Our timber workshop saws large, irregular logs for building frames. We need a six-axis robot arm with a bandsaw head, riding on a floor track, and a turning table for the log.

1. Ten cells a year, each built to order.
2. The arm carries 210 kg and reaches 2.7 m to its wrist. It works on both sides of its track.
3. It travels 7 m, at 1 m/s or more. The track fits a bay 10 m long.
4. The saw takes cuts 1,300 mm wide and slabs 300 mm thick. The blade runs at 24 m/s or more and stands still within 5 s of a stop.
5. The table carries a 2 t log with its underside no higher than 900 mm. The saw needs at least 125 mm free under the log.
6. Cut faces lie within 2 mm of where they were programmed.
7. The saw comes off without spanners, so that our other tools can go on. The arm's tool face follows ISO 9409-1-160-6-M10.
8. Sawdust goes to our 160 mm roof duct, 4.2 m over the floor. It must not settle on the track's guideways.
9. We have 400 V three-phase and air at 6 bar. Our controls supplier provides the cabinet, and we put up the fence with a locking gate.
10. Our fork-lift must be able to lift the arm. Its forks are 125 x 45 mm and spread to 1,300 mm over their outsides.
11. The price aim is 400,000 euros a cell, without cabinet and fence.
12. The maker is a special-machine builder with a jobbing foundry nearby. It can't mill flat faces longer than 2.5 m, and ten cells a year won't pay for dies.

# The design

**What loads the cell**

1. **Payload.** 210 kg weighs 2,060 N. The wrist's bending axis, A5, is rated at 1,225 N m, so the load's centre may lie 1,225 / 2,060 = 0.595 m from that axis. That is 365 mm beyond the tool face, and I use this lever for the other joints.
2. **The saw is long.** For a 1,300 mm cut it becomes a bow nearly 3 m long, so its inertia limits it before its weight does.

**An arm on a low track**

3. **Layout.** A gantry would need a second raised rail beyond the table, across the fork-lift's way to it. An arm on one floor track leaves that side open. Shoulder offset, link and forearm give 350 + 1,250 + 1,101 = 2,701 mm.
4. **Straight rails without a long mill.** Milling a whole 8.8 m frame is beyond the maker. The frame is welded from 220 x 220 x 10 box beams. Eight milled beds, each 2,205 mm long, are levelled on jack screws and grouted to it. If 3 t stood on one beam midway between sleepers, 29,400 x 2,180 / 4 = 16 kN m would give about 30 N/mm².
5. **Track drive.** A servo, a 12:1 gearbox and an 80 mm pinion give 9.2 kN, or 27.5 kN at peak. The end buffers take 2,600 J, which is 3.9 t at 1.15 m/s. Roofs cover the rails, and the rack's teeth overhang their bed so that chips fall through.

**Joints that carry their own links**

6. **Reducers.** Cycloidal units with built-in main bearings carry each link directly. Separate slewing bearings would add machined seats and cost. Four reducer sizes and two motor sizes serve the arm and the table.

| Axis | Rated / peak, N m | Need |
|---|---|---|
| A1 | 7,000 / 17,500 | payload inertia 210 x 3.3² = 2,290 kg m² |
| A2 | 7,000 / 17,500 | about 6,700 after counterbalance, estimated |
| A3 | 4,900 / 12,250 | payload 2,060 x 1.695 = 3,490, plus the forearm |
| A4, A5 | 1,225 / 3,060 | saw about 760 |
| A6 | 784 / 1,960 | saw 124 x 9.81 x 0.078 = 95, plus acceleration |
| Table | 4,900 / 12,250 | acceleration of the log |

7. **Counterbalance.** At full stretch the payload alone puts 2,060 x 2.945 = 6,070 N m on A2, before the arm's own weight. A gas-loaded cylinder pulls there with up to 29.8 kN at a lever of 0.27 m, or about 8 kN m. A larger motor wouldn't help, because the reducer is the limit.
8. **Turning right round.** A1 turns 370°, so a fixed stop would meet its lug too early. A loose ring is dragged along before it stops the arm. Cables rise through a standing tube of 72 mm bore, and the motor therefore sits beside the centre and drives through a spur pair.
9. **Iron below, aluminium above.** Base, column and link are ductile iron, for stiffness. The payload bends the middle of the link with 4.8 kN m, only about 3 N/mm² in its 238 x 328 box with 17 mm walls. Forearm and wrist are aluminium A356, because their weight loads A2 and A3.
10. **Wrist motors behind the elbow.** At the wrist, three 12 kg motors would add 36 x 9.81 x 1.1 = 390 N m to A3. Behind the elbow they help to balance the forearm. Three concentric shafts, bevel gears and belts take their power forward.

**A bow light enough to swing**

11. **Aluminium frame.** The wrist may swing 105 kg m² about A6, and the saw is estimated at 104. A steel backbone alone would add 27 kg and 27 x 2.25² / 12 = 11 kg m². The bow is therefore 6061 tube and plate, and its legs and wheels are pocketed.
12. **Wheels and blade.** 320 mm wheels would already clear a 300 mm slab, but would bend a 0.5 mm blade to 207,000 x 0.5 / 320 = 323 N/mm². Wheels of 480 mm bring that to 216. A 1 mm blade would double it.
13. **Tension.** A 100 mm air cylinder at 3.4 bar pushes 2,670 N on a lever. Each strand gets 2,670 x 485 / 308 / 2 = 2,100 N, or 150 N/mm² over the 28 x 0.5 mm under the gullets. A screw would lose tension as the blade warms and stretches.
14. **Drive.** 4,500 rpm through 22:90 pulleys gives 1,100 rpm, or 27.6 m/s. The 5.5 kW motor pulls 200 N on the blade. Its spring brake also works when the power fails.

**A log the saw can get under**

15. A 114 mm post on a 12 mm flange carries a bolster, 230 mm across and 18 mm thick, which holds the log 144 mm over the disc. One of 300 mm would stand in the blade's way when A5 swings the saw 16° from the undercut; at 230 mm the blade passes 7 mm outside the rim. On a 160 mm flange a log with its centre 80 mm off the axis would already balance on the edge, and a 300 mm slab sawn off a squared log shifts the centre by 300 / 2 = 150 mm. The log is therefore set 75 mm toward its first slab, and opposite sides are sawn in turn. Its centre then swings from 75 mm on one side of the axis to 75 mm on the other, and stays 115 - 75 = 40 mm inside the rim. Wedges fill any hollow between log and rim. Three coach screws and a four-pronged centre hold it. 2 t puts 10 N/mm² on the 88.9 x 8 tube, and 19,620 x 75 / 37,800 = 39 more at that offset. If the log bore on two opposite spots of the rim alone, the nearer would carry 19,620 x 190 / 230 = 16,200 N. Over the tube's width that bends the bolster with 16,200 x 70.6 / 4,800 = 238 N/mm², so it is of S355.

**Leads, air and dust**

16. Each motor on carriage, arm and saw keeps its own lead in a chain of 175 mm radius. The thickest, 14 mm, bends at 12 diameters inside. Without support the upper run would hang free for 3.8 m, so a shelf with glide strips cuts this to 2 m.
17. The saw's power, air and signals pass through a ball-lock tool changer. A 160 mm hose hangs from the roof duct.

**Making**

- Large housings: sand castings with drafted sides and 3 mm of stock on machined faces. They need patterns but no dies.
- Frames: sawn sections and laser- or flame-cut plate, welded and painted.
- Guards: 2 and 3 mm sheet, folded at a radius of 1.5 times its thickness.
- Shafts, sleeves and pins: turned, but the two inner wrist shafts are cut from ground shafting. Band wheels, beds and motor carrier: milled.
- Drum over the base: spun.
- Bought: motors, reducers, rails, rack, chain, bearings, gears, belts, changer, cylinders, blade and hoses.

**Assembly and service**

1. Weld and level the track. Set and grout the beds, then fit rack, rails, carriage, drive and covers.
2. Build the positioner.
3. Press the dowels into the links while these are alone, so that no press force passes a reducer. Those of A5 follow once its housing is in the fork. Build up base, column, link and counterbalance.
4. Build forearm and wrist on the bench, then hang them on the link.
5. Build the saw, strain the blade and set its tracking. Lock it on the changer.
6. Pull in leads and hoses, fill the gears and master the arm's axes at their notches.

Wrist belts lie under screwed covers. The A4 and A5 motors slide to tension theirs. Hinged doors and a lid open the saw for a blade change.

**Check against the brief**

- **Volume:** met, nothing needs a die.
- **Payload and reach:** reach met, 2,701 mm. Payload to be tested: A2 and A3 have little rated torque to spare, and the reducers' tilting loads must be held against their maker's ratings. The 210 kg includes the saw.
- **Both sides:** met without the saw, 370°. Missed with it, because the dust hose reaches only the table's side.
- **Travel:** 7,000 mm met without the saw. Missed with it, because the hose outlet must stay within 3,150 mm of the roof spigot. Before release, a slotted suction duct with a hose trolley must run above the track to cure this and the far side; the hose's length, its swing past the arm and the suction lost at the slot are still to be worked out.
- **Speed and bay:** met, 1.15 m/s and 8,920 mm over the sleepers.
- **Cut width:** met, 1,524 mm between the rollers' flanges with the guides in their end holes. The model shows them 900 mm apart.
- **Slab:** 469 mm under the return channel. The dust hose dips lower behind the drive end, so deep, wide cuts are to be tested.
- **Blade:** speed met, 27.6 m/s. Stopping is estimated at 2 s, to be tested.
- **Table:** heights met, 774 and 144 mm, and 126 mm stay free even under the bolster. The post bears 2 t; the stand's 15 mm top and the reducer's thrust and tilting ratings are to be checked, with the log's centre 75 mm off the axis, which tilts the table with 19,620 x 0.075 = 1,470 N m. The log's centre must lie within these 75 mm before and after each cut; where a program would take it further, the log is set anew. A 2 t log then stands even without its screws: only a push of 19,620 x 0.04 = 785 N, 1 m over the bolster, would tip it, and the blade pulls with 200 N. Sawn down to less than 200 / (9.81 x 0.04) = 510 kg, it depends on the screws, whose grip in the wood is still to be worked out. The controller must bar the blade from the bolster's steel; this zone isn't programmed yet. The undercut in the model leaves the log's foot almost 80 mm outside the rim and passes 30 mm clear of the steel.
- **2 mm accuracy:** to be tested. The thin blade is soft sideways, so guides stay close to the work and wide cuts go slowly. With the rollers 1,600 mm apart, only 10 N sideways bows it 10 x 1,600 / (4 x 2,100) = 1.9 mm. More tension or a stiffer blade must therefore be worked out before release, together with the arm's own sag and play.
- **Tool change and face:** the face is met, and the changer unlocks by air. The dust hose stays clipped to the saw, so a rest for the saw, not included here, must stand within the hose's reach.
- **Dust:** the duct connection is met. How much of the dust the saw's 100 mm inlet catches is not shown and needs trial cuts. Dust on the rails under their roofs is to be tested.
- **Supplies and fence:** 400 V and 6 bar suffice: all motors are for 400 V, and the blade's cylinder is set to 3.4 bar. The blade is bare in the throat, so the gate must stay locked until it stands.
- **Fork-lift:** sizes met, 1,249 mm over the forks. Balance is to be tested, and isn't shown yet: the pockets are only 70 mm long, so the arm tips on the forks unless its centre of mass lies within 35 mm of their middle. A carrying pose that does this must be found, or the pockets lengthened, before anyone lifts it.
- **Price:** not costed, so whether 400,000 euros is kept stays open until quotes are in. Sand castings, short milled beds and shared motor and reducer sizes serve it.
- **Maker's limits:** met, longest milled bed 2,205 mm.

The saw's inertia has only 1% in hand, so it must be measured before the arm runs at full speed. If it exceeds 105 kg m², the saw's ends must be lightened further.

The model doesn't yet have the slotted suction duct with its hose trolley.

design.py (build123d, millimetres) builds the pieces and their assembly, and ends with product, the parts list, where each made piece names the folder of its shop programs. Its other words: bodies: what moves as one, the first standing still; joins: how the copies of a body hold; joints: a tree, each at 0 in the pose drawn; stops: copies that meet at the end of a range; loops: pins that close a linkage; couples: gears, screws, belts and cables; followers: pushed along until they touch; cables: drawn only; order: each copy with the way it comes from, and how far; show: about six seconds of the product at work; stands: false if it is held, hung or bolted down; mounted: what a wall, door or bench holds; pushed: stays until it is moved on; carries: the load of its use; yearly: how many are made in a year; spec: the ratings, loads, sizes and flows of such a product; drives: what moves each axis; tools: tool points with their payload; tolerances: datums, sizes and fits that matter, by piece. Part 1 of 8:

FILE: design.py
"""Six-axis timber robot (210 kg, 2.7 m) with a bandsaw head, on a 7 m floor track, and its rotary positioner."""
import functools
import math
from bisect import bisect
from collections import namedtuple
from itertools import accumulate

from build123d import *


X, Y, Z = Vector(1, 0, 0), Vector(0, 1, 0), Vector(0, 0, 1)
HERE = Location()


def facing(way, x=0, y=0, z=0, across=None):
    """A place whose z points that way."""
    return Location(Plane((x, y, z), x_dir=across or (Z if abs(way.X) > 0.9 else X), z_dir=way))


def polar(r, angle):
    return r * math.cos(math.radians(angle)), r * math.sin(math.radians(angle))


def spaced(count, first=None):
    return [(180 / count if first is None else first) + 360 * k / count for k in range(count)]


def circle_of(at, d, angles, z=0):
    return [at * Pos(*polar(d / 2, a), z) for a in angles]


def grid_of(at, xs, ys, z=0):
    return [at * Pos(x, y, z) for x in xs for y in ys]


def both(v):
    return -v, v


# ---------------------------------------------------------------- axes and links
BASE_HEIGHT = 440
SHOULDER_OUT, SHOULDER_UP = 350, 750
LINK_LENGTH = 1250
FOREARM_LENGTH, FOREARM_DROP = 1100, 55
FLANGE_OUT = 230
# Angles count from the link upright, the forearm level and the wrist straight.
POSE = {"A1": -97.5, "A2": 37.5, "A3": -17, "A4": 36, "A5": 78, "A6": -18}
LIMITS = {"A1": (-275, 95), "A2": (-56, 90), "A3": (-209, 65), "A4": (-350, 350), "A5": (-125, 125), "A6": (-350, 350)}
SAW_DROP, SAW_FRONT = 212, 198  # from the flange to the saw's top and to its doors
TABLE_X, TABLE_Y = -30, -2255

BASE = Pos(0, 0, BASE_HEIGHT)
COLUMN = BASE * Rot(0, 0, POSE["A1"])
LINK = COLUMN * Pos(SHOULDER_OUT, 0, SHOULDER_UP) * Rot(0, POSE["A2"], 0)
ARM = LINK * Pos(0, 0, LINK_LENGTH) * Rot(0, POSE["A3"], 0)
FORK = ARM * Pos(FOREARM_LENGTH, 0, -FOREARM_DROP) * Rot(POSE["A4"], 0, 0)
SWING = FORK * Rot(0, POSE["A5"], 0)
TOOL = SWING * Pos(FLANGE_OUT, 0, 0) * Rot(POSE["A6"], 0, 0) * facing(X)
SAW = TOOL * facing(Y, 0, SAW_FRONT, SAW_DROP)
TABLE = Pos(TABLE_X, TABLE_Y, 0)

# ---------------------------------------------------------------- threads and fits
PITCH = {3: 0.5, 4: 0.7, 5: 0.8, 6: 1, 8: 1.25, 10: 1.5, 12: 1.75, 16: 2, 18: 1.5, 20: 2.5, 24: 3, 25: 1.5, 32: 1.5}
CLEARANCE = {3: 3.4, 4: 4.5, 5: 5.5, 6: 6.6, 8: 9, 10: 11, 12: 13.5, 16: 17.5, 20: 22, 24: 26}
COUNTERBORE = {6: 16, 10: 18, 12: 20, 16: 26, 20: 33}
SHRINK_FIT, BEARING_FIT, HUB_FIT = 0.02, 0.012, 0.02  # tight on pins and bushes; journals (k5) over and seats (N6) under a bearing's size; play in keyed hubs and glued rings
RUNNING_FIT = 0.06
CUP_FIT = 0.03  # a drawn needle cup is held by its seat's fit alone
STOCK = 3  # on the machined faces of castings
LEAD_IN, EDGE_BREAK = 1, 0.5
KEEPER = (68, 8)  # the washer that an M16 screw holds on a shaft's end
Key = namedtuple("Key", "width height length seat")  # DIN 6885 A by the shaft's diameter; the low form on the hollow shafts of 30 and 50
KEYS = {15: Key(5, 5, 25, 3), 20: Key(6, 6, 20, 3.5), 24: Key(8, 7, 32, 4), 28: Key(8, 7, 32, 4), 30: Key(8, 5, 25, 3.1), 32: Key(10, 8, 40, 5), 35: Key(10, 8, 32, 5), 38: Key(10, 8, 63, 5), 50: Key(14, 6, 28, 4)}
CIRCLIPS = {42: (1.75, 44.5, 1.85), 55: (2, 58, 2.15), 72: (2.5, 75, 2.65)}  # DIN 472 by the bore: thickness, and the groove's diameter and width


def tap_drill(m):
    return round(m - PITCH[m], 2)


# ---------------------------------------------------------------- drives
# z = 0 is the flange face, the shaft points to +z.
Servo = namedtuple("Servo", "square length plate spigot circle screw shaft shaft_length torque peak kg")
MAIN_SERVO = Servo(190, 370, 15, 180, 215, 12, 32, 58, 36, 108, 32)
WRIST_SERVO = Servo(126, 270, 12, 110, 130, 8, 24, 50, 11, 35, 12)
SERVO_SPIGOT, SOCKET_HEIGHT, SOCKET_BACK, SOCKET_APART = 4, 45, 45, 22
# z = 0 is the case's mounting face, the output face lies at z = height.
Reducer = namedtuple("Reducer", "flange pilot depth rim neck height hub bore case_circle case_count case_screw hub_circle hub_angles hub_screw ratio torque kg ports notch dowels")
# Hardened pins, pressed into a link for half their length, slip into the reducer's output, so no press force passes its bearings.
# The link's recess centres the output, so they have diamond heads, which bear round the axis only. Of a stop's two pins and of the base's, one is round and one a diamond.
Dowels = namedtuple("Dowels", "d length circle angles")
DOWEL_SLIP = 0.06  # a diamond head under its hole's size
LARGE = Reducer(500, 420, 85, 40, 64, 80, 370, 110, 462, 16, 16, 290, tuple(spaced(12)), 20, 235, (7000, 17500), 112, 90, -90, Dowels(16, 40, 290, (0, 180)))
MIDDLE = Reducer(370, 305, 55, 30, 70, 85, 265, 44, 338, 16, 12, 200, tuple(spaced(10)), 16, 240, (4900, 12250), 56, 90, 90, Dowels(16, 40, 200, (36, 144, 216, 324)))
SMALL = Reducer(221, 180, 40, 18, 30, 38, 160, 55, 201, 16, 10, 130, (-33, -11, 11, 33, 147, 169, 191, 213), 10, 185, (1225, 3060), 13, 90, 180, Dowels(12, 24, 134, (52, 128, 232, 308)))
HAND = Reducer(189, 152, 40, 16, 28, 38, 134, 30, 171, 12, 8, 76, tuple(spaced(8)), 10, 109, (784, 1960), 9, 0, 90, Dowels(12, 24, 112, (0, 180)))
PILOT = 5  # depth of the recess that centres a link on a reducer's output
CASE_COVER, SEAL_WIDTH, RING_PINS, ECCENTRIC = 6, 7, 24, 1.5
OIL_PLUG, GEAR_PLUG, PLUG_ACCESS = (10, 8), (18, 10), 13.5  # DIN 906, M10 x 1 and M18 x 1.5: one to fill each gear and one to drain it
INPUT_SEAL = (8, 5)  # section of the lip seals at both ends of a reducer's input
LIP_PRELOAD, LIP_MOST = 0.12, 1  # a seal's free lip stands this share of its section, and so far at most, inside the shaft that it presses on
# Each axis is mastered where the pointed pin of its gauge cartridge, pushed out by the dial gauge, sinks deepest into a V-notch.
GAUGE_THREAD, GAUGE_PIN, GAUGE_REACH, GAUGE_SINK, GAUGE_NOTCH = 12, (3, 21.5), 22, 26, 4
# A hard stop is a wedge with a buffer on each flank, dowelled and screwed to a pad of its casting. It is met so many degrees past the limits, and takes the arm at rated speed.
OVERRUN, BUFFER_STUD, STOP_DOWEL = 1.5, (12, 16), LARGE.dowels
Buffer = namedtuple("Buffer", "d length nose stroke joules kn")
Stop = namedtuple("Stop", "radius flank height buffer wedge dowels")  # the buffers' axes, from the joint and over the pad; the wedge's near and far side, foot and top
MAIN_STOP = Stop(292, 19, 100, Buffer(80, 100, 50, 64, 1900, 60), (268, 328, 25, 130), grid_of(HERE, (298,), both(56)))
ELBOW_STOP = Stop(228, 28, 45, Buffer(70, 70, 44, 44, 1100, 55), (190, 260, 0, 75), grid_of(HERE, (206, 244), (0,)))
STOP_FOOT, STOP_PAD = ((258, 338), 160), 42
Mitre = namedtuple("Mitre", "teeth toe grub")  # toe and set screw, from the apex
A5_MITRE, A6_MITRE = Mitre(30, 28, 44.5), Mitre(24, 22, 37)
MITRE_MODULE, MITRE_FACE, MITRE_BACK, MITRE_STEP, MITRE_KEY = 2.5, 12, 54, 3, 41
# The mitres are spiral bevels, a left hand with a right, and run in oil: 0.8 l in the fork and 0.5 l in the swing housing, closed by lip seals (bore, outside, width).
SPIRAL, HANDS = 35, {"left": -1, "right": 1}
MESHING_LEAD = 360  # a spiral gear winds into mesh
OIL_SEALS = {"Tip seal": (15, 23, 5), "Nose seal": (30, 55, 7), "Cross seal": (25, 42, 7), "Swing seal": (70, 100, 8)}
MOTOR_GRUB, A4_GRUB, COUPLING_GRUB, DOG_POINT = 46, -63, 47, (4, 3)
BELT_PITCH, BELT_WIDTH, PULLEY_WIDTH, PITCH_LINE, BELT_BACK = 5, 25, 30, 0.6, 0.36  # HTD 5M
REAR_TEETH, WRIST_TEETH = 48, 36
BEARINGS = {"6004": (20, 42, 12), "6006": (30, 55, 13), "6010": (50, 80, 16), "61914": (70, 100, 16), "22207": (35, 72, 28),
            "HK3020": (30, 37, 20), "HK1516": (15, 21, 16), "NK15/16": (15, 23, 16), "BK1512": (15, 21, 12), "AXK1528": (15, 28, 4)}

# ---------------------------------------------------------------- track
BED_START, SECTION = -860, 4410
SECTIONS = (BED_START, BED_START + SECTION)
STATIONS = [BED_START + 50 + (SECTION - 50) / 2 * k for k in range(5)]  # sleepers and cross members
SLEEPER, SLEEPER_Y = (200, 20), (-850, 1230)
BEAM, BEAM_Y = (220, 220, 10, 20), 650
BEAM_TOP, BEAM_INSIDE = SLEEPER[1] + BEAM[1], BEAM_Y - BEAM[0] / 2
CROSS_MEMBER, DECK_Z, SHEET = (100, 100, 8, 16), 215, 3
UPSTAND, UPSTAND_Y = (80, 200, 5, 10), -720
GUARD_Y, GUARD_LIP = (-780, -686), 62
RACK_GUARD_Y, RACK_GUARD_LIP = (505, 740), 20  # a roof over the far rail and the rack
CHAIN_COVER_Y, CHAIN_COVER_TOP, CHAIN_COVER_LIPS, COVER_STAND = (690, 1190), 625, (185, 155), 12  # the carriage's glands and cables pass under the near lip
RAIL_Y, RAIL, BLOCK, BLOCK_HOLES, BLOCK_X = 620, (45, 38), (140, 86, 70), 60, (-290, 480)  # size 45 profile rail to ISO 12090-1
RAIL_PITCH, RAIL_END, RAIL_STRIP = 105, 30, (30, 0.3)
# Rails and rack lie against the shoulder of milled beds. These are aligned on jack screws on the welded frame, grouted, and screwed down once the grout has set
BED_LENGTH, BED_THICK, BED_SHOULDER, GROUT = SECTION // 2, 20, 5, 10
RAIL_BED, RACK_BED = (-55, 55), (-62, 88)  # edges, from the rail toward the middle of the track
BED_ROWS, BED_SCREWS, BED_JACK = both(40), [BED_LENGTH / 5 * (k + 0.5) for k in range(5)], (10, 25)
BED_JACKS = grid_of(HERE, [x + 40 for x in BED_SCREWS[::2]], BED_ROWS, BED_JACK[1] - GROUT)
RAIL_Z = BEAM_TOP + GROUT + BED_THICK
RACK_START, RACK_LENGTH, RACK, PINION_D = BED_START + 12 * RAIL_PITCH, 70 * RAIL_PITCH, (35, 39), 80  # module 4; its teeth overhang the bed, so chips fall through
COVER_SLOT = 3  # the long guards and roofs are slotted along the track, under their screws' heads
RACK_BACK, RACK_ROW, RACK_DOWEL = 60, 21, (10, 40)
RACK_DOWELS = [Pos(RAIL_PITCH * k, RACK_ROW) for k in range(18, RACK_LENGTH // RAIL_PITCH, BED_LENGTH // RAIL_PITCH)]  # one to a bed, near its middle: the shoulder sets the rack's line
SPLINE = (55, 2, 26)  # DIN 5480: centred on its flanks, with a tenth of the module clear at tips and roots
CARRIAGE_X, CARRIAGE_HALF, PLATE = (-660, 780), 672, 50
CARRIAGE_Z = RAIL_Z + BLOCK[2]
CARRIAGE_TOP = CARRIAGE_Z + PLATE
RAIL_ROOF, RAIL_ROOF_Z = (120, 28), CARRIAGE_TOP + 16  # width and lip of the roof that the upstand holds over the near rail
ADAPTER_D, ADAPTER_TAB, CABLE_WAY = 1020, (535, 290), 90
STOP_PLATE, BUFFER = (300, 420, 40), Buffer(125, 125, 110, 90, 2600, 65)
# From buffer to buffer; the controller keeps to the middle 7000, which leaves 65 at each end to brake in.
TRAVEL = (BED_START + BUFFER.length - CARRIAGE_X[0], BED_START + 2 * SECTION - BUFFER.length - CARRIAGE_X[1])
RACK_AT = Pos(RACK_START, RAIL_Y - RACK_BACK - RACK[0], RAIL_Z)
GEARBOX_AT = Pos(650, RACK_AT.position.Y - PINION_D / 2, CARRIAGE_TOP)
GEARBOX_FOOT, GEARBOX_NOSE, MESH_SETTING = (240, 180, 18), 160, 4  # a jack screw moves the gearbox in its slots to set the mesh
PINION_KEEPER = GEARBOX_AT * facing(-Z, 0, 0, RAIL_Z - CARRIAGE_TOP)
JACK_BLOCK, JACK_BLOCK_AT = (60, 20, 20), GEARBOX_AT * Pos(0, -GEARBOX_FOOT[1] / 2 - 20)
LUBRICATOR_AT = Pos(495, RACK_AT.position.Y, CARRIAGE_TOP)
SWITCH, SWITCH_GAP = (18, 70), 5  # inductive reference switches M18 x 1 of the track and the table
TRACK_SWITCH = Pos(BED_START + 5.5 * RAIL_PITCH, RACK_AT.position.Y + RACK_ROW, CARRIAGE_TOP)
TRACK_DOG = CARRIAGE_TOP - RAIL_Z - SWITCH[1] - SWITCH_GAP
GEARBOX_AXIS, GEARBOX_NECK, GEARBOX_RATIO, GEARBOX_TORQUE = 125, 270, 12, (750, 1200)
TRACK_MOTOR = GEARBOX_AT * facing(Y, 0, -GEARBOX_NECK, GEARBOX_AXIS) * Rot(0, 0, -18)
BEAMS_AT = [Pos(x + SECTION / 2, 0, BEAM_TOP - BEAM[1] / 2) * Rot(0, 0, a) * Pos(-SECTION / 2, -BEAM_Y) for a in (0, 180) for x in SECTIONS]
UPSTANDS_AT = [Pos(x, UPSTAND_Y, BEAM_TOP + UPSTAND[1] / 2) for x in SECTIONS]
GUARDS_AT = [facing(-Z, x, 0, BEAM_TOP + UPSTAND[1] + SHEET) for x in SECTIONS]
RAIL_ROOFS_AT = [Pos(x, UPSTAND_Y + UPSTAND[0] / 2, RAIL_ROOF_Z) for x in SECTIONS]
CHAIN_COVER = SECTION / 2
COVERS_AT = [facing(-Z, BED_START + k * CHAIN_COVER, 0, CHAIN_COVER_TOP) for k in range(4)]
RACK_GUARDS_AT = [facing(-Z, x, 0, CHAIN_COVER_TOP + SHEET) for x in SECTIONS]
COVER_STANDS_AT = [facing(X, at.position.X + x - COVER_STAND / 2, 0, 0, Y) for at in COVERS_AT for x in (50, CHAIN_COVER - 50)]
RAIL_BEDS_AT, RACK_BEDS_AT = ([Pos(BED_START + BED_LENGTH * (k + 0.5), 0, RAIL_Z - BED_THICK) * Rot(0, 0, a) * Pos(-BED_LENGTH / 2, -RAIL_Y) for k in range(4)] for a in (0, 180))
RAILS_AT = [Pos(BED_START, y, RAIL_Z) for y in both(RAIL_Y)]
BLOCKS_AT = [Pos(x, y, RAIL_Z) for y in both(RAIL_Y) for x in BLOCK_X]
STOPS_AT = [facing(X * way, x - (CROSS_MEMBER[0] / 2 + STOP_PLATE[2]) * way, 0, SLEEPER[1]) for way, x in ((1, STATIONS[0]), (-1, STATIONS[-1]))]
BUFFER_ON_STOP = Pos(CARRIAGE_Z + PLATE / 2 - SLEEPER[1], 0, STOP_PLATE[2])
CARRIAGE_AT, ADAPTER_AT = Pos(0, 0, CARRIAGE_Z), Pos(0, 0, CARRIAGE_TOP)
CHAIN_Y, CHAIN, CHAIN_BAND, CHAIN_END, CHAIN_LOOP = 905, (175, 84), 34, 150, -540  # energy chain: inside width and outside height
FEED_AT, FEED_BOX = Pos(STATIONS[2], CHAIN_Y, SLEEPER[1]), ((-70, 230), 200, 120)
TROUGH_AT, TROUGH = FEED_AT * Pos(FEED_BOX[0][0] - 5, 0), (4335, 260, 80)
DRIVER, DRIVER_SHEET = [(-340, 1030), (420, 1030), (620, 800), (620, CARRIAGE_HALF), (-340, CARRIAGE_HALF)], 5
DRIVER_AT = facing(-Z, 0, 0, CARRIAGE_TOP + DRIVER_SHEET)
CHAIN_ENDS_AT = [TROUGH_AT * Pos(0, 0, SHEET), Pos(-290, CHAIN_Y, CARRIAGE_TOP + DRIVER_SHEET)]
CHAIN_BANDS, CHAIN_STOREY = both((CHAIN[0] + CHAIN_BAND) / 2), 14  # the side bands' lanes; two storeys of leads lie so far to each side of the links' pins
# Beyond the loop's reach the upper run glides on a shelf, and the driver passes over it. A strip is clipped to each flange, in a notch that leaves it room to grow
SHELF, SHELF_START, SHELF_GAP = (3600, 50), 3100, 8  # length and height; the gap under the driver
GLIDE_STRIP, GLIDE_CROWN, GLIDE_RAMP, SHELF_NOTCH = (3500, 30, 25), 10, (60, 6), (3530, 4)
SHELF_AT = Pos(SHELF_START + SHELF[0] / 2, CHAIN_Y, CARRIAGE_TOP - SHELF_GAP - GLIDE_CROWN + SHELF_NOTCH[1] - SHELF[1])
GLIDE_STRIPS_AT = grid_of(SHELF_AT, (0,), CHAIN_BANDS, SHELF[1] - SHELF_NOTCH[1])
SHELF_HALF, SHELF_PLAY, SHELF_STATIONS = CHAIN_BANDS[1] + SHEET / 2, 0.4, [1650 * k for k in (-1, 0, 1)]
BRACKET_ROOT, BRACKET_EAR = (130, 210), 14  # its brackets are welded to the far beam's side, between these heights, and centre it between two ears
SHELF_BRACKETS_AT = [facing(X, SHELF_AT.position.X + x - COVER_STAND / 2, 0, 0, Y) for x in SHELF_STATIONS]

# ---------------------------------------------------------------- base
BASE_D, BASE_FLATS, BASE_RIM, BASE_SHOULDER = 1006, 944, 40, 100
BASE_CIRCLE, BASE_BOLT_ANGLES, BASE_PIN_ANGLES, BASE_PIN = 928, [a + b for a in spaced(4) for b in both(8)], (45, 225), 20
BASE_PIN_LENGTH, BASE_PIN_SHANK = 90, 30
A1_FACE = 315
A1_AT, BASE_TOP = facing(-Z, 0, 0, A1_FACE), A1_FACE - LARGE.height
A1_HUB = facing(-Z, 0, 0, BASE_TOP)
CENTRE_TUBE, CENTRE_SEAL = (80, 72), (100, 10)  # a standing tube takes the harness through the A1 gear and keeps its oil in
# A1 turns more than once round: its stop takes a loose ring along until the ring's tooth meets a lug of the base
DRAG_RING, DRAG_SWING, DRAG_AT = (492, 404, 25), 39, Pos(0, 0, BASE_TOP - 10) * Rot(0, 0, 90)
DRAG_TOOTH, DRAG_LUG = ((218, 322), 60, 35), (248, 70, 3)  # the tooth's ends, width and depth; a lug's reach, length and gap under the ring
DRUM_TOP_D, DRUM_FOOT_D, DRUM_HOLE, DRUM_TOP, DRUM_SHEET, DRUM_BEND = 786, 846, 706, 323, 2, 8
DRUM_POST, DRUM_CIRCLE = 200, 740
DRUM_POSTS = circle_of(HERE, DRUM_CIRCLE, spaced(4), DRUM_TOP - DRUM_SHEET - DRUM_POST)
DRUM_AT = facing(-Z, 0, 0, DRUM_TOP - DRUM_SHEET)
DRUM_PORT = 25  # a key and a hose reach the reducer's plugs through it
DRAIN, BASE_DRAINS = 7, [polar(408, a) for a in spaced(4, 0)]  # the castings are screwed to the machine through their drain holes
BOX, BOX_WALL, BOX_FLOOR, BOX_AT = (340, 140, 100), 10, 8, Pos(140, 595, CARRIAGE_TOP)  # junction box
BOARD, BOARD_HOLES, BOARD_POST = (170, 100, 1.6), (80, 45), 8
BOARD_AT = BOX_AT * Pos(15, 0, BOX_FLOOR + BOARD_POST)
RESOLVER_PLUGS, DATA_PLUG = [(-50 + 22 * k, 22) for k in range(6)], (62, -27)
DATA_SOCKET, DATA_THREAD, SOCKET_LENGTH = facing(X, BOX[0] / 2, -27, 78), 25, 60
POWER_SOCKETS = [facing(X * way, way * BOX[0] / 2, 0, 36, Y) for way in (1, -1)]  # A1 to A3, A4 to A6
POWER_FLANGE, POWER_HOLES, POWER_CUTOUT, POWER_HOOD = (140, 43), (130, 32), (112, 35, 15), (120, 27, 103)  # EN 175301-801, size 24 B
GLAND, SUPPLY_LEADS = (50, 45), (13, 10)  # M40 glands, across flats and long; each grips the leads of three motors
GLAND_HOLES, SUPPLY_LANES = circle_of(HERE, 17, spaced(3)), (-24, -4, 16)  # their places in a gland's insert and in the chain
POWER_GLAND = facing(X, POWER_HOOD[0] / 2 + GLAND[1], 0, 72)
TOOL_LEADS, LEAD_CLAMP_AT, LEAD_HEIGHT = [(14, 14), (10, -2), (8, -14)], Pos(-212, 625, CARRIAGE_TOP), 18  # diameter and place of each lead in its clamp
LUG, LUG_LENGTH = 2, 24
BOX_LUG, CARRIAGE_LUG, BED_LUG = BOX_AT * Pos(114, 42, BOX_FLOOR), Pos(560, 620, CARRIAGE_TOP) * Rot(0, 0, 90), FEED_AT * Pos(80, 165) * Rot(0, 0, -90)
# The arm's twelve leads leave the box through a sealed entry frame on a 24 B cut-out, each gripped in a grommet of its own; a clamp under the base takes the twist of A1
BOX_OUTLET, ENTRY_FRAME = facing(-Y, -70, -BOX[1] / 2, 33), (147, 58, 17)
POWER_LEADS, RESOLVER_LEAD = (13, 13, 13, 10, 10, 10), 6
POWER_ENTRIES, RESOLVER_ENTRIES = [Pos(x, 7) for x in (45, 27, 9, -45, -27, -9)], [Pos(-45 + 18 * k, -8) for k in range(6)]
TRUNK_CLAMP, TRUNK_CLAMP_AT, TRUNK_D, TRUNK_HEIGHT = (86, 30, 48), Pos(0, 330, CARRIAGE_TOP), 38.5, 25
TOOL_LANES = [(25, 0), (-24, 0), (-23, 11)]

# ---------------------------------------------------------------- rotating column
RIM_D, RIM_Z = 792, (334, 350)
DOME_TOP, A1_PAD = 453, 462
A1_WHEEL, A1_PINION, A1_GEAR_WIDTH = 270, 60, 25
A1_MOTOR = facing(-Z, *polar((A1_WHEEL + A1_PINION) / 2, 212), A1_PAD, -X)
A1_PLUGS = [Pos(*polar(160, 335), DOME_TOP), facing(-Y, 0, -239, 388)]
A1_GAUGE = Rot(0, 0, 200) * Pos(DRUM_CIRCLE / 2, 0, RIM_Z[1])
# The notch of A1 is in a steel post that is pressed into the base and stands free through the drum
NOTCH_AT = Rot(0, 0, sum(LIMITS["A1"]) / 2) * A1_GAUGE * Pos(0, 0, -GAUGE_REACH)
NOTCH_POST, NOTCH_SHANK, NOTCH_HEAD, NOTCH_HOLE = (28, round(NOTCH_AT.position.Z - DRUM_POSTS[0].position.Z)), (BASE_PIN, 24), (14, 15), 20
NOTCH_SEAT = NOTCH_AT * Pos(0, 0, -NOTCH_POST[1])
A2_FACE, A2_PAD, BARREL_D = 35, 215, 536
A2_AT, A2_MOTOR = facing(-Y, SHOULDER_OUT, A2_FACE, SHOULDER_UP), facing(-Y, SHOULDER_OUT, A2_PAD, SHOULDER_UP, -X)
COLUMN_PARTING, IRON_WALL = 120, 18
CEILING = facing(-Z, 0, 0, DOME_TOP - IRON_WALL)
# x, lowest z, highest z, left y, right y, fullness
CHEEK = [(-662, 700, 740, 150, -120, 3), (-640, 665, 775, 165, -170, 3), (-590, 635, 795, 175, -185, 3), (-480, 555, 790, 188, -115, 3.5), (-370, 445, 785, 198, -10, 4),
         (-280, 356, 795, 202, 44, 5), (-100, 342, 850, 202, 46, 6), (80, 342, 925, 202, 46, 6), (215, 346, 975, 200, 46, 6), (300, 450, 995, 199, 47, 6), (400, 505, 985, 196, 48, 6), (500, 570, 910, 180, 60, 5)]
# x, lowest z, highest z, left y, right y, corner
CHEEK_ROOM = [(-630, 688, 751, 153, -119, 29), (-590, 668, 762, 159, -141, 44), (-535, 633, 762, 166, -130, 62), (-480, 587, 762, 172, -95, 68), (-370, 470, 767, 180, 15, 61), (-325, 414, 772, 182, 48, 56),
              (-280, 376, 779, 183, 62, 59), (-220, 365, 793, 184, 63, 56), (-100, 359, 832, 184, 64, 56), (215, 364, 957, 182, 64, 56), (300, 468, 978, 181, 65, 56)]
CORE_WINDOW, CORE_WINDOW_D, LEAD_WINDOW, LEAD_WINDOW_D = (-150, 635), 130, (10, 520), 76
COLUMN_DRAINS = [polar(372, a) for a in (60, 130, 230, 300)]
BALANCER_PIVOT, BALANCER_PIN, BALANCER_FACE = (-600, 720), (-305, 54), -220  # x and z on the column and on the link
PIN_D, PIN_SEAT, PIN_COLLAR, EYE_WIDTH, EYE_BORE = 50, 60, 5, 50, 55
BALANCER_Y = BALANCER_FACE - PIN_COLLAR - EYE_WIDTH / 2 - 0.2
PIN_END = PIN_COLLAR + EYE_WIDTH + 0.4
COLUMN_PIVOT, LINK_PIN = (facing(-Y, x, BALANCER_FACE, z) for x, z in (BALANCER_PIVOT, BALANCER_PIN))
BALANCER_BORE, BALANCER_ROD, BALANCER_LENGTH, ROD_LENGTH = 70, 40, 545, 575
A2_STOP_ANGLE = 180  # behind the hub
COLUMN_STOPS = {"A1": A1_AT, "A2": A2_AT * Rot(0, 0, A2_STOP_ANGLE)}
POCKET, POCKET_LENGTH, POCKET_X, POCKET_Y, POCKET_Z, OUTRIGGER = (180, 100, 10, 15), 70, -100, 562, 568, 30  # fork-lift pockets
POCKET_PAD, POCKET_SEAT = 130, RIM_Z[1] + 20  # each stands on a thick pad that runs into the dome
POCKETS_AT = [Pos(POCKET_X, 0, POCKET_SEAT) * Rot(0, 0, a) for a in (180, 0)]
POCKET_FOOT, FOOT_SIZE, OUTRIGGER_ROOT = Pos(0, 300, 0), (110, 110, 20), 90

# ---------------------------------------------------------------- link arm
A3_FACE, A3_PAD = -105, 125
LOWER_HUB, UPPER_HUB = facing(-Y, 0, A2_FACE - LARGE.height, 0), facing(-Y, 0, A3_FACE - MIDDLE.height, LINK_LENGTH)
# place, reducer, outside, cup, floor
LINK_HUBS = [(LOWER_HUB, LARGE, 490, 400, 35), (UPPER_HUB, MIDDLE, 372, 296, 30)]
# along the link, outer y, inner y, half the depth
LINK_ROWS = [(-232, -150, -70, 45), (-205, -185, -68, 118), (-150, -240, -70, 184), (-80, -292, -76, 224), (0, -332, -86, 238), (110, -362, -106, 228), (300, -388, -138, 192), (550, -402, -164, 164),
             (800, -398, -186, 152), (1000, -380, -200, 154), (1150, -356, -204, 170), (1250, -334, -204, 180), (1330, -312, -204, 160), (1395, -290, -204, 106), (1424, -276, -206, 40)]
LINK_FULLNESS, LINK_WALL, LINK_PADS = 5, 17, -404
CONDUIT, CLAMP_FOOT = 68, 18
SADDLE_AT, SADDLE_FOOT = facing(Z, 328, 0, RIM_Z[1], Y), 10  # it holds the conduit down on the column's rim, under the sweep of the link's lugs
LINK_CLAMPS = [facing(-Y, 20, LINK_PADS, z, Z) for z in (235, 1070)]
LINK_STRIP, LINK_STRIP_AT = (720, 70, 2), facing(-Y, 20, LINK_PADS, 650, Z)  # it keeps the conduit from chafing the link
STRIP_BOSSES = grid_of(LINK_STRIP_AT, both(250), (0,))
LINK_DRAINS = [(x, z) for half, z in ((120, 330), (85, 940)) for x in both(half)]
A2_LUG, A3_LUG = (12, (230, 320), (-3, 55)), ((198, 262), (-68, 30))  # they meet the buffers: angle, root and tip, and sides from the hub's face

# ---------------------------------------------------------------- forearm
ARM_REAR, ARM_NOSE, LIGHT_WALL = -240, 702, 15
# x, lowest z, highest z, half the width, fullness
FOREARM_ROWS = [(ARM_REAR - STOCK, -299, 189, 82, 6), (-130, -276, 172, 90, 5), (0, -246, 152, 98, 4), (160, -220, 122, 112, 3.2), (300, -202, 96, 138, 2.5),
                (420, -192, 82, 140, 2.1), (560, -180, 70, 127, 2), (ARM_NOSE + STOCK, -171, 61, 116, 2)]
A3_AT, A3_MOTOR = facing(-Y, 0, A3_FACE, 0), facing(-Y, 0, A3_PAD, 0)
A4_AT = facing(X, ARM_NOSE, 0, -FOREARM_DROP)
A3_STOP_AT, A3_FACE_D = A3_AT * Rot(0, 0, 90 + sum(LIMITS["A3"]) / 2), 548
FOREARM_DRAINS = [(-195, -215), (-195, 120), (370, -FOREARM_DROP), (450, -FOREARM_DROP)]
FOREARM_PLUGS = [facing(Y * side, x, side * y, z) for (x, z), y in zip(FOREARM_DRAINS, (83, 82, 139, 138)) for side in both(1)]
TOP_PADS, TOP_PAD_Z, TOP_PAD_D = (-150, 140), 200, 46
REAR = facing(-X, ARM_REAR, 0, -FOREARM_DROP)  # z runs back from the forearm's rear face, x up
# The forearm is screwed down on each of its ends in turn to bore the other; the screws of its nose go in through the rear wall. All these holes end up covered
NOSE_HOLDS, REAR_HOLDS = (circle_of(REAR, d, [a + b for a in (0, 180) for b in both(22.5)]) for d in (SMALL.case_circle, 120))
HOLD_ACCESS, REAR_WALL = 20, 30
MOTOR_PITCH, CARRIER = 150, (480, 148)
WRIST_MOTOR_STEPS = [(-MOTOR_PITCH, 55), (MOTOR_PITCH, 90), (0, 155)]  # A4, A5, A6
WRIST_MOTORS = [REAR * facing(-Z, x, 0, z, Y) for x, z in WRIST_MOTOR_STEPS]
CARRIER_PLATE, CARRIER_TOWER, BELT_ROOM, BELT_WINDOW = 12, 132, 46, 128
CARRIER_COVERS, CARRIER_SHEET = [REAR * facing(-Y, 0, y) for y in (-CARRIER[1] / 2, CARRIER[1] / 2 + 2)], 2
NUT_STRIP, NUT_STRIP_Y = (110, 16, 8), polar(WRIST_SERVO.circle / 2, 45)[1]
NUT_STRIPS = [REAR * Pos(x, y, z - CARRIER_PLATE - NUT_STRIP[2]) for x, z in WRIST_MOTOR_STEPS[:2] for y in both(NUT_STRIP_Y)]
BEARING_KEEPER, KEEPER_ROOM = (102, 73, 3), (106, 7)
REAR_PULLEYS = [z - WRIST_SERVO.shaft_length for _, z in WRIST_MOTOR_STEPS[:2]]
HOLDER_AT = Pos(450, 0, 308) * Rot(0, 10, 0)
HOLDER_LENGTH, HOLDER_D, HOLDER_KEEL, HOLDER_SCREWS = 680, 112, 104, (-560, -300)
HOLDER_COLLAR = (114, -8, 6)
ARM_CLAMP = facing(-Z, 300, -162, TOP_PAD_Z, Y)
HARNESS, HARNESS_CLAMPS = 48, [facing(-Z, 400, -162, TOP_PAD_Z, Y), Pos(0, 110, TOP_PAD_Z + 5)]  # the motors' conduit crosses ahead of the link's sweep
CRADLE_AT, CRADLE_PLATE = Pos(0, 0, TOP_PAD_Z), 5
CRADLE_SIDES = [CRADLE_AT * facing(-Y, 0, y) for y in (-HOLDER_KEEL / 2, HOLDER_KEEL / 2 + SHEET)]

# ---------------------------------------------------------------- wrist
FORK_SEAT = ARM_NOSE + SMALL.height - FOREARM_LENGTH
FORK_REAR = FORK_SEAT - PILOT
CROSS_5, CROSS_6 = -270, -195  # the cross shafts behind the wrist centre
POCKET_FLOOR, COVER_FACE, COVER_HEIGHT, COVER_WALL, COVER_RIM, COVER_SEAT = 132, 150, 33, 7, 17, 12
A5_PAD, SMALL_BOSS = 118, -69
# side, inner face, radius at the axis, x and radius of the rear end
Cheek = namedtuple("Cheek", "side inner radius rear rear_radius")
LARGE_CHEEK, SMALL_CHEEK = Cheek(1, 121, 113, CROSS_5, 73), Cheek(-1, 110, 84, -215, 78)
# x, right y, left y, half the height, fullness
FORK_ROWS = [(FORK_REAR - STOCK, -96, 96, 94, 2), (-340, -106, 110, 92, 2.2), (-300, -120, 132, 86, 2.6), (-250, -134, 138, 77, 3), (-200, -138, 138, 66, 4), (-165, -138, 138, 49, 4), (-138, -138, 138, 14, 4)]
FORK_ROOM = [(-420, -56, 56, 46, 2), (-350, -62, 62, 46, 2), (-290, -88, 90, 42, 3), (-210, -92, 92, 40, 4), (-178, -92, 92, 34, 4), (-156, -88, 88, 16, 4)]
FORK_DRAINS = [facing(X, 0, y, z) for y in both(141) for z in both(21)]
FORK_HOLDS = circle_of(facing(-Y, 0, LARGE_CHEEK.inner), 206, (*both(50), *both(100)))  # the fork is screwed down by its large cheek to bore the small one
FORK_PLUGS = FORK_HOLDS + [facing(X * math.copysign(1, x), x, at.position.Y, at.position.Z) for at in FORK_DRAINS for x in ((-338, 110) if at.position.Y > 0 else (-288, 80))]
FORK_OIL_PLUGS, PLUG_FACE = [facing(Z * way, -255, -64, way * 68) for way in both(1)], 32
Sleeve = namedtuple("Sleeve", "d nose flange circle")
SLEEVES, SLEEVE_END = [Sleeve(80, 48, 110, 96), *[Sleeve(70, 41, 104, 88)] * 2], 141
CARTRIDGES = [facing(Y, CROSS_5), facing(-Y, CROSS_6), facing(-Y)]  # z = 0 is the apex of the mitre gear
CARTRIDGE_BEARINGS = (MITRE_BACK, 126)
HALF_TOOTH = Rot(0, 0, 180 / A6_MITRE.teeth)
PULLEY_Z, PULLEY_HUB = 143, 5
CENTRING = 100
PILOT_SEAT = (BEARINGS["BK1512"][1] - CUP_FIT, BEARINGS["BK1512"][2])
NEEDLE_SEAT = (BEARINGS["NK15/16"][1] + HUB_FIT, BEARINGS["NK15/16"][2] + OIL_SEALS["Tip seal"][2])
A5_FACE, A6_FACE = A5_PAD - SMALL.height, 162
A5_AT, A6_AT = facing(Y, 0, A5_FACE, 0), facing(X, A6_FACE)
SWING_R, SWING_SIDES, SWING_NOSE, NOSE_R, SHROUD_GAP = 122, (-66, 113), 194, 104, 3
SWING_SEAT = (BEARINGS["61914"][1] - BEARING_FIT, BEARINGS["61914"][2] + OIL_SEALS["Swing seal"][2])
FLANGE_D, FLANGE_THICK, ISO_CIRCLE, ISO_PILOT, ISO_PIN, FLANGE_RECESS = 200, FLANGE_OUT - A6_FACE - HAND.height, 160, 100, 10, 15  # ISO 9409-1-160-6-M10
A4_HUB, A5_HUB, A6_HUB = facing(X, FORK_SEAT), facing(Y, 0, A5_PAD, 0, Z), Pos(0, 0, -FLANGE_THICK)
SWING_PAD, GAUGE_HOLDER = facing(Y, 147, NOSE_R + 6, 0), ((-14, 77), 20, 12)
A6_GAUGE = SWING_PAD * Pos(65, 0, GAUGE_HOLDER[2])
SWING_PLUG = facing(-Z, 0, 22, -SWING_R + 2)
SWING_RECESS, SWING_PANEL = (8, 3), (114, 160, 28)
SWING_RECESSES = [*(A5_AT * Rot(0, 0, a) * facing(X, SWING_R, 0, SMALL.rim / 2) for a in range(45, 316, 15) if a % 180 != SMALL.ports), *(A6_AT * Rot(0, 0, a) * facing(X, NOSE_R, 0, 24) for a in spaced(20))]
# The three concentric shafts run forward from their rear ends: x on the forearm, outside, bore
SHAFT_4 = (ARM_REAR - REAR_PULLEYS[0] - PULLEY_WIDTH, 50, 34)
SHAFT_5 = (ARM_REAR - REAR_PULLEYS[1] - PULLEY_WIDTH, 30, 18)
SHAFT_6 = (SHAFT_5[0] - 32, 15, 0)
SHAFT_4_LENGTH, SHAFT_4_BODY, SHAFT_4_PLUG = ARM_NOSE - SMALL.depth - 7 - SHAFT_4[0], 54, 32
# The A5 gear bears on a ball bearing. The inner shaft lies between thrust bearings on the middle shaft's two ends, and runs in needles on both sides of its gear
# and in two steady bearings, which are pressed in from each end, down a relief, to the floor of a reamed seat.
SHAFT_5_TIP, PILOT_BEARING = CROSS_6 - MITRE_BACK - BEARINGS["AXK1528"][2], facing(-X, FORK_ROOM[-1][0])
SHAFT_5_LENGTH, SHAFT_6_LENGTH = FOREARM_LENGTH + SHAFT_5_TIP - SHAFT_5[0], FOREARM_LENGTH + PILOT_BEARING.position.X + 10 - SHAFT_6[0]
SHAFT_5_ENDS, STEADY_DEPTH, STEADY_RELIEF = [facing(-Z), Pos(0, 0, SHAFT_5_LENGTH)], 240, 21.5
COUPLING = (48, 62)
NOSE_AT, NOSE_D, NOSE_LIP = facing(X, FORK_REAR), 64, 48
NOSE_FLOOR = CROSS_5 - MITRE_BACK - FORK_REAR
BELT_SETTING = 8  # jack screws move the A4 and A5 motors along slots to tension their belts
TENSIONER, TENSIONER_HUB, TENSIONER_THROW = (32, 27), (24, 40), 5  # eccentric rollers on the backs of the wrist belts
TENSIONER_OUT = WRIST_TEETH * BELT_PITCH / 2 / math.pi - PITCH_LINE + BELT_BACK * BELT_PITCH + TENSIONER[0] / 2
BELT_ROLLERS = [(x, press - TENSIONER_OUT) for x, press in ((80, 23.5), (-CROSS_6 / 2, 22))]  # at half their throw they press the belts so far in; the whole throw takes up over 4 of belt
TENSIONERS_AT = [at * Pos(*roller, POCKET_FLOOR) for at, roller in zip(CARTRIDGES, BELT_ROLLERS)]

# ---------------------------------------------------------------- tool changer and hose package
BRACKET_THICK, CHANGER_D, MASTER, TOOL_PLATE, NECK_PLATE = 10, 208, 60, 45, 20
MODULE, MODULE_FLAT, MODULE_HALVES = 54, 100, {"tool": (-58, 50, 44, -35), "robot": (-112, -58, 40, -98)}  # each half: its ends, its height and its screws
MODULES_AT = [Rot(0, 0, a) * facing(X, MODULE_FLAT, 0, 128, Y) for a in (45, 90, 0)]
MODULE_PLUGS, SIGNAL_PLUGS = grid_of(HERE, both(13), (-74,), MODULE_HALVES["robot"][2]), [facing(X, MODULE / 2, y, 24) for y in (-73, -97)]
TOOL_PLUGS, TOOL_SIGNAL_PLUGS = grid_of(HERE, both(13), (-12,), MODULE_HALVES["tool"][2]), [facing(X, MODULE / 2, y, 26) for y in both(13)]
NECK, DOUBLER = (120, 120, 8, 10), (260, 12)  # the doubler takes the neck's load to the backbone's webs
MASTER_AT, TOOL_PLATE_AT, NECK_Z = Pos(0, 0, BRACKET_THICK), Pos(0, 0, BRACKET_THICK + MASTER), BRACKET_THICK + MASTER + TOOL_PLATE
NECK_LENGTH = SAW_DROP - NECK_Z - NECK_PLATE - DOUBLER[1]
HOSE, BRACKET_TUBE, TUBE_LENGTH = 72, (30, 3), 185
TUBE_AT = Pos(-10, 170, 45)
TUBE_BLOCK, TUBE_BLOCK_AT = (56, 64, 62), Pos(122, 170, BRACKET_THICK)
BALL_CLAMP_AT = Pos(18, 262, 45)
PROTECTORS = [((-110, -188, 150), (0.62, -0.48, -0.62)), ((-20, -246, 78), (0.45, -0.25, -0.85)), ((45, -262, -42), (0.3, 0, -0.95))]
LEAD_TIES = [facing(Vector(way), *at, Z.cross(Vector(way))) for at, way in (((335, 20, 130), (1, 0.1, -0.1)), ((500, 70, 40), (0.4, 0.4, -0.8)))]  # on the saw

# ---------------------------------------------------------------- bandsaw: x along it, y toward the flange, z = 0 on the doors
THROAT, BEAM_DEPTH, HOUSING_DEPTH, DOOR_DEPTH, SKIN = 935, 135, 120, 20, 2
HOUSING = [(THROAT, 0), (THROAT, -665), (1283, -665), (1463, -480), (1463, -298), (1275, 0)]
WHEEL_X, WHEEL_Y, WHEEL_D, TYRE, WHEEL_Z, WHEEL_WIDTH = 1195, -358, 480, 6, -78, 35
WHEEL_WINDOWS, WHEEL_RECESS = {125: circle_of(HERE, 300, spaced(6)), 44: circle_of(HERE, 384, spaced(6, 0))}, (70, 444, 25)
BLADE, BLADE_BACK, TOOTH_PITCH, TOOTH_DEPTH = (34, 0.5), -72, 22, 6  # a thin-kerf band, which bears the bend round these wheels
# The bow is welded from aluminium, and all that lies at its ends is pocketed, to keep within the wrist's rated inertia
CHEEK_PLATE = 8
BACKBONE, BACKBONE_HALF = (100, 140, 5, 6), 1123
BACKBONE_AT = Pos(-BACKBONE_HALF, -BACKBONE[0] / 2, -SAW_FRONT)
FRAME_FRONT = -HOUSING_DEPTH - CHEEK_PLATE
FRAME_BACK = FRAME_FRONT - BACKBONE[1]
GUSSET = [(900, -4), (900, -100), (980, -470), (980, -606), (1060, -606), (1232, -566), (1232, -504), (1108, -440), (1108, -170), (1252, -135), (1252, -4)]
GUSSET_WINDOWS = [[(947, -150), (974, -272), (1074, -272), (1074, -150)], [(981, -308), (1006, -424), (1074, -424), (1074, -308)], [(1030, -478), (1030, -566), (1130, -548), (1130, -500)]]
DRIVE_GUSSET = [(865, -4), (865, -100), (1066, -468), (1108, -468), (1108, -280), (1252, -240), (1252, -4)]
DRIVE_WINDOWS = [[(1000, -135), (1000, -255), (1075, -255), (1155, -220), (1155, -135)]]
GUSSETS_AT, DRIVE_GUSSETS_AT = [Pos(0, 0, z) for z in (FRAME_FRONT, FRAME_BACK - CHEEK_PLATE)], [facing(-Z, 0, 0, z, -X) for z in (-HOUSING_DEPTH, FRAME_BACK)]

PIVOT_Y, PIVOT_D, LOCK_Y, LOCK_HOLE, RAM_Y = -50, 25, -225, 12.5, -535
LEG, LEG_CAP, LEG_WINDOW, LEG_POCKET = (130, 136, 12, 4), 12, 84, (108, 9, 14)  # pockets: width, depth, corner
Leg = namedtuple("Leg", "side top length windows inner outer")  # its windows, and the pockets in its inner and outer side, from its top
DRIVE_LEG = Leg(-1, -4, 424, (140,), [(12, 412)], [(12, 318)])
LEVER = Leg(1, 20, 612, (154, 258, 555), [(26, 510)], [(26, 342), (414, 510)])
SHIM = (BACKBONE[1] - LEG[1]) / 2  # shim rings, picked to suit the welded frame, leave the lever 0.2 of end play
LEGS_AT = [Pos(leg.side * WHEEL_X, leg.top, -SAW_FRONT) * Rot(0, 0, -90) for leg in (DRIVE_LEG, LEVER)]
CAP_AT, GAUGE_ON_CAP = facing(Y, WHEEL_X, LEVER.top, -SAW_FRONT), Pos(36, 5, LEG_CAP)
# The tensioning cylinder, ISO 21287, bore 100: its body is 67 + stroke long, and its rod stands 10 out of it when fully in.
# As drawn the blade is just taut, with the rod out by the slack; under strain the bow and the blade take up 10 more
RAM_STROKE, RAM_SLACK, RAM_ROD, RAM_PAD = 30, 11, (25, 10), (20, 8)
RAM_PLATE, RAM, RAM_CAP, RAM_PISTON = (140, 124, 12), (114, 67 + RAM_STROKE), 22, 22
ROD_END = facing(X, WHEEL_X - LEG[0] / 2 - RAM_PAD[1], RAM_Y, -SAW_FRONT)
RAM_REACH = RAM[1] + RAM_ROD[1] + RAM_SLACK
RAM_AT = ROD_END * Pos(0, 0, -RAM_REACH)
# A pin through both gussets carries a buffer inside the lever. The lever rests on it with the air off, and meets it 4 before the stroke's end when the blade breaks
LEVER_BUFFER, LEVER_THROW = (80, 80), 20  # the wheel guard leaves the axle this much room each way
LEVER_STOP = Pos(WHEEL_X + LEG[0] / 2 - LEG[2] - LEVER_BUFFER[0] / 2 - RAM_SLACK, RAM_Y)
LEVER_FALL = round(math.degrees(math.atan2(RAM_SLACK, PIVOT_Y - RAM_Y)), 2)
FRAME_PINS = [*(Pos(x, PIVOT_Y) for x in both(WHEEL_X)), LEVER_STOP]
RAM_SWITCH, PRESSURE_SWITCH = facing(Y, -30, RAM[0] / 2, RAM[1] - 20), Pos(-55, 0, 66)
UNIT, UNIT_HOLES, UNIT_FOOT, UNIT_RING, UNIT_SEAT = (117, 44.4), 92, 16, 51, 72  # UCF207
UNIT_SCREW = facing(-X, -UNIT_RING / 2, 0, 39)
UNITS_AT, WHEEL_HOUSINGS_AT = ([facing(Z * way, x, WHEEL_Y, -SAW_FRONT + way * LEG[1] / 2) for x in both(WHEEL_X)] for way in both(1))
# Each wheel hangs on a spherical roller bearing; a jack screw shifts the rear unit to tilt the wheel and track the blade
WHEEL_FLANGE, WHEEL_PILOT, WHEEL_BOSS, WHEEL_LIP, WHEEL_SPACER = (130, 14), (80, 8), (92, 48), (64, 4), (43, 8)
TRACKING_PLATE = (60, 52, 10)
TRACKING_AT = [facing(X * way, way * (WHEEL_X + LEG[0] / 2), WHEEL_Y, -SAW_FRONT - LEG[1] / 2 - UNIT_FOOT / 2, -Y * way) for way in both(1)]
WHEELS_AT = [Pos(x, WHEEL_Y, WHEEL_Z) for x in both(WHEEL_X)]
AXLE, AXLE_END, AXLE_HOLE, WASHER = 35, 28, 40, (44, 5)
SAW_PULLEY_Z, SAW_PULLEY_WIDTH, SAW_BELT, SAW_TEETH = -352, 36, (8, 30), (22, 90)  # HTD 8M
SAW_FLANGE, SAW_SPIGOT, SAW_CIRCLE, SAW_SHAFT, SAW_RPM = 140, (95, 3), 115, (24, 50), 4500  # IEC 90 B14
MOTOR_FACE, MOTOR_PLATE, MOTOR_POST = -368, 10, 80
SAW_DRIVE, TRAY_SLOT, MOTOR_POST_D = Vector(polar(324, 46)), 12, 25
SAW_MOTOR_XY = (SAW_DRIVE.X - WHEEL_X, SAW_DRIVE.Y + WHEEL_Y)
SAW_MOTOR_AT, MOTOR_PLATE_AT, MOTOR_TRAY_AT = Pos(*SAW_MOTOR_XY, MOTOR_FACE), Pos(0, 0, MOTOR_FACE), Pos(0, 0, MOTOR_FACE + MOTOR_PLATE)
MOTOR_PLATE_EDGE = [(-1115, -78), (-1115, -118), (-992, -272), (-948, -272), (-885, -150), (-860, -45), (-860, -5), (-905, -5)]
MOTOR_TRAY = [(-1326, -290), (-1326, -412), (-1249, -489), (-1120, -489), (-855, -170), (-855, 0), (-1055, 0)]
MOTOR_POSTS = [facing(-Z, x, y, FRAME_BACK - CHEEK_PLATE) for x, y in ((-1085, -95), (-890, -35), (-970, -242))]
FRAME_WEB, FRAME_WEB_AT = (165, 6), facing(X, MOTOR_POSTS[2].position.X - 3, -BACKBONE[0], -SAW_FRONT)
SAW_BRAKE, TERMINAL_BOX = (105, -290, -245), facing(X, 140, 0, -100, Y)
GUIDE_RAIL, GUIDE_HALF, GUIDE_PITCH = (15, 40), 880, 100
GUIDE_X, GUIDE_Z, GUIDE_ARM, GUIDE_FOOT = (-400, 500), -160, (50, 50, 3, 6), (130, 56, 12)
ROLLER, ROLLER_PRESS, ROLLER_THROW, GUIDE_SLEEVE = 64, 6, 3, (25, 4)  # the rollers press the blade so far out of line; turning a stud trims that by its throw
CUT_Y = WHEEL_Y - WHEEL_D / 2 - ROLLER_PRESS
ROLLER_Y = CUT_Y + ROLLER / 2
GUIDE_TOP = -BACKBONE[0] - GUIDE_RAIL[0] - GUIDE_FOOT[2]
GUIDE_LENGTH = GUIDE_TOP - ROLLER_Y + 22
GUIDE_RAIL_AT = Pos(-GUIDE_HALF, -BACKBONE[0] - GUIDE_RAIL[0] / 2, GUIDE_Z)
GUIDE_FEET_AT = [facing(Y, x, GUIDE_TOP, GUIDE_Z) for x in GUIDE_X]
GUIDE_ARMS_AT = [Pos(x, GUIDE_TOP, GUIDE_Z) * Rot(0, 0, -90) for x in GUIDE_X]
GUIDE_SLEEVES_AT = [Pos(x, ROLLER_Y, GUIDE_Z - GUIDE_ARM[1] / 2) for x in GUIDE_X]
ROLLERS_AT = [at * Pos(ROLLER_THROW, 0, GUIDE_ARM[1]) for at in GUIDE_SLEEVES_AT]
PAD, CHANNEL_END = (120, 80), (918, 85)
PADS_AT = [Pos(0, -50, FRAME_FRONT), facing(-Z, 290, -50, FRAME_BACK, -X)]
TRAY_AT, DOOR_AT = Pos(0, 0, -HOUSING_DEPTH), facing(-Z, across=-X)
STRIP, SEAM, KNOB_X, KNOB_Y, LID_POST = 28, 1, 290, -105, (16, HOUSING_DEPTH - 2 * SKIN)
SPIGOT, SPIGOT_XY = (100, 2, 90), (-1335, -500)
BRANCH_AT = Pos(400, -50, -360)
BRANCH_INLET, BRANCH_MOUTH = facing(X, -150, 50), facing(Vector(polar(1, 46)), 105, 55, 0, Z)
DUCT, DUCT_RIB, ARCH_RADIUS, ARCH_END = 160, 22, 145, Vector(886, -60, -360)
SAW_LUG = facing(-Z, *(-v for v in CHANNEL_END), FRAME_BACK - CHEEK_PLATE)
ROOF_AT = Pos(1060, -3350, 4200)  # where the extraction hose meets the roof duct
RIVET = 4


def on_rim(side, edge, along):
    """A place on the seam between a wheel housing and its door: z out of the rim, y across the seam toward the door."""
    a, b = (Vector(side * x, y) for x, y in (HOUSING[edge], HOUSING[(edge + 1) % len(HOUSING)]))
    run = (b - a).normalized()
    out = run.cross(Z) * side
    return facing(out, *(a + run * along - Z * (DOOR_DEPTH + SEAM / 2)), Z.cross(out))


DOORS = {"drive door": -1, "idler door": 1}
HINGES_AT = [*((door, on_rim(side, 4, along)) for door, side in DOORS.items() for along in (45, 310)), *(("return lid", facing(Z, x, -STRIP - SEAM / 2, 0, -X)) for x in (-875, -300, 300, 875))]
LATCHES_AT = [(door, on_rim(side, edge, along)) for door, side in DOORS.items() for edge, along in ((5, 275), (2, 125))]
DOOR_SWITCHES, SWITCH_HOLES, LEAD_HOLE = [on_rim(side, 5, 312) for side in both(1)], (-15, -40), facing(Y, -110, 0, -95)
HINGE, HINGE_HOLES, LATCH_HOLES, FITTING = (54, 36), (17, 9), (9, (-52, 9)), 2
KNUCKLE, DOOR_SWING, LATCH_PIVOT, LATCH_SWING, KNOB_STUD = facing(X, 0, 0, 4.5, Y), 120, facing(X, 0, -70, 7, Y), 90, 14
NOZZLE_AT = facing(-X, GUIDE_X[1] - GUIDE_ARM[0] / 2, CUT_Y + 118, GUIDE_Z)

# ---------------------------------------------------------------- positioner
STAND_X, STAND_Y, STAND_TOP, STAND_LID, STAND_WALL = (-790, 210), (-270, 1110), 410, 15, 8
STAND_TAB, STAND_TABS = 100, [sum(STAND_Y) / 2 + 400 * (k - 1.5) for k in range(4)]  # tabs of the top lie in notches of the sides, and are welded there
TABLE_FACE, TABLE_PAD = 480, 392
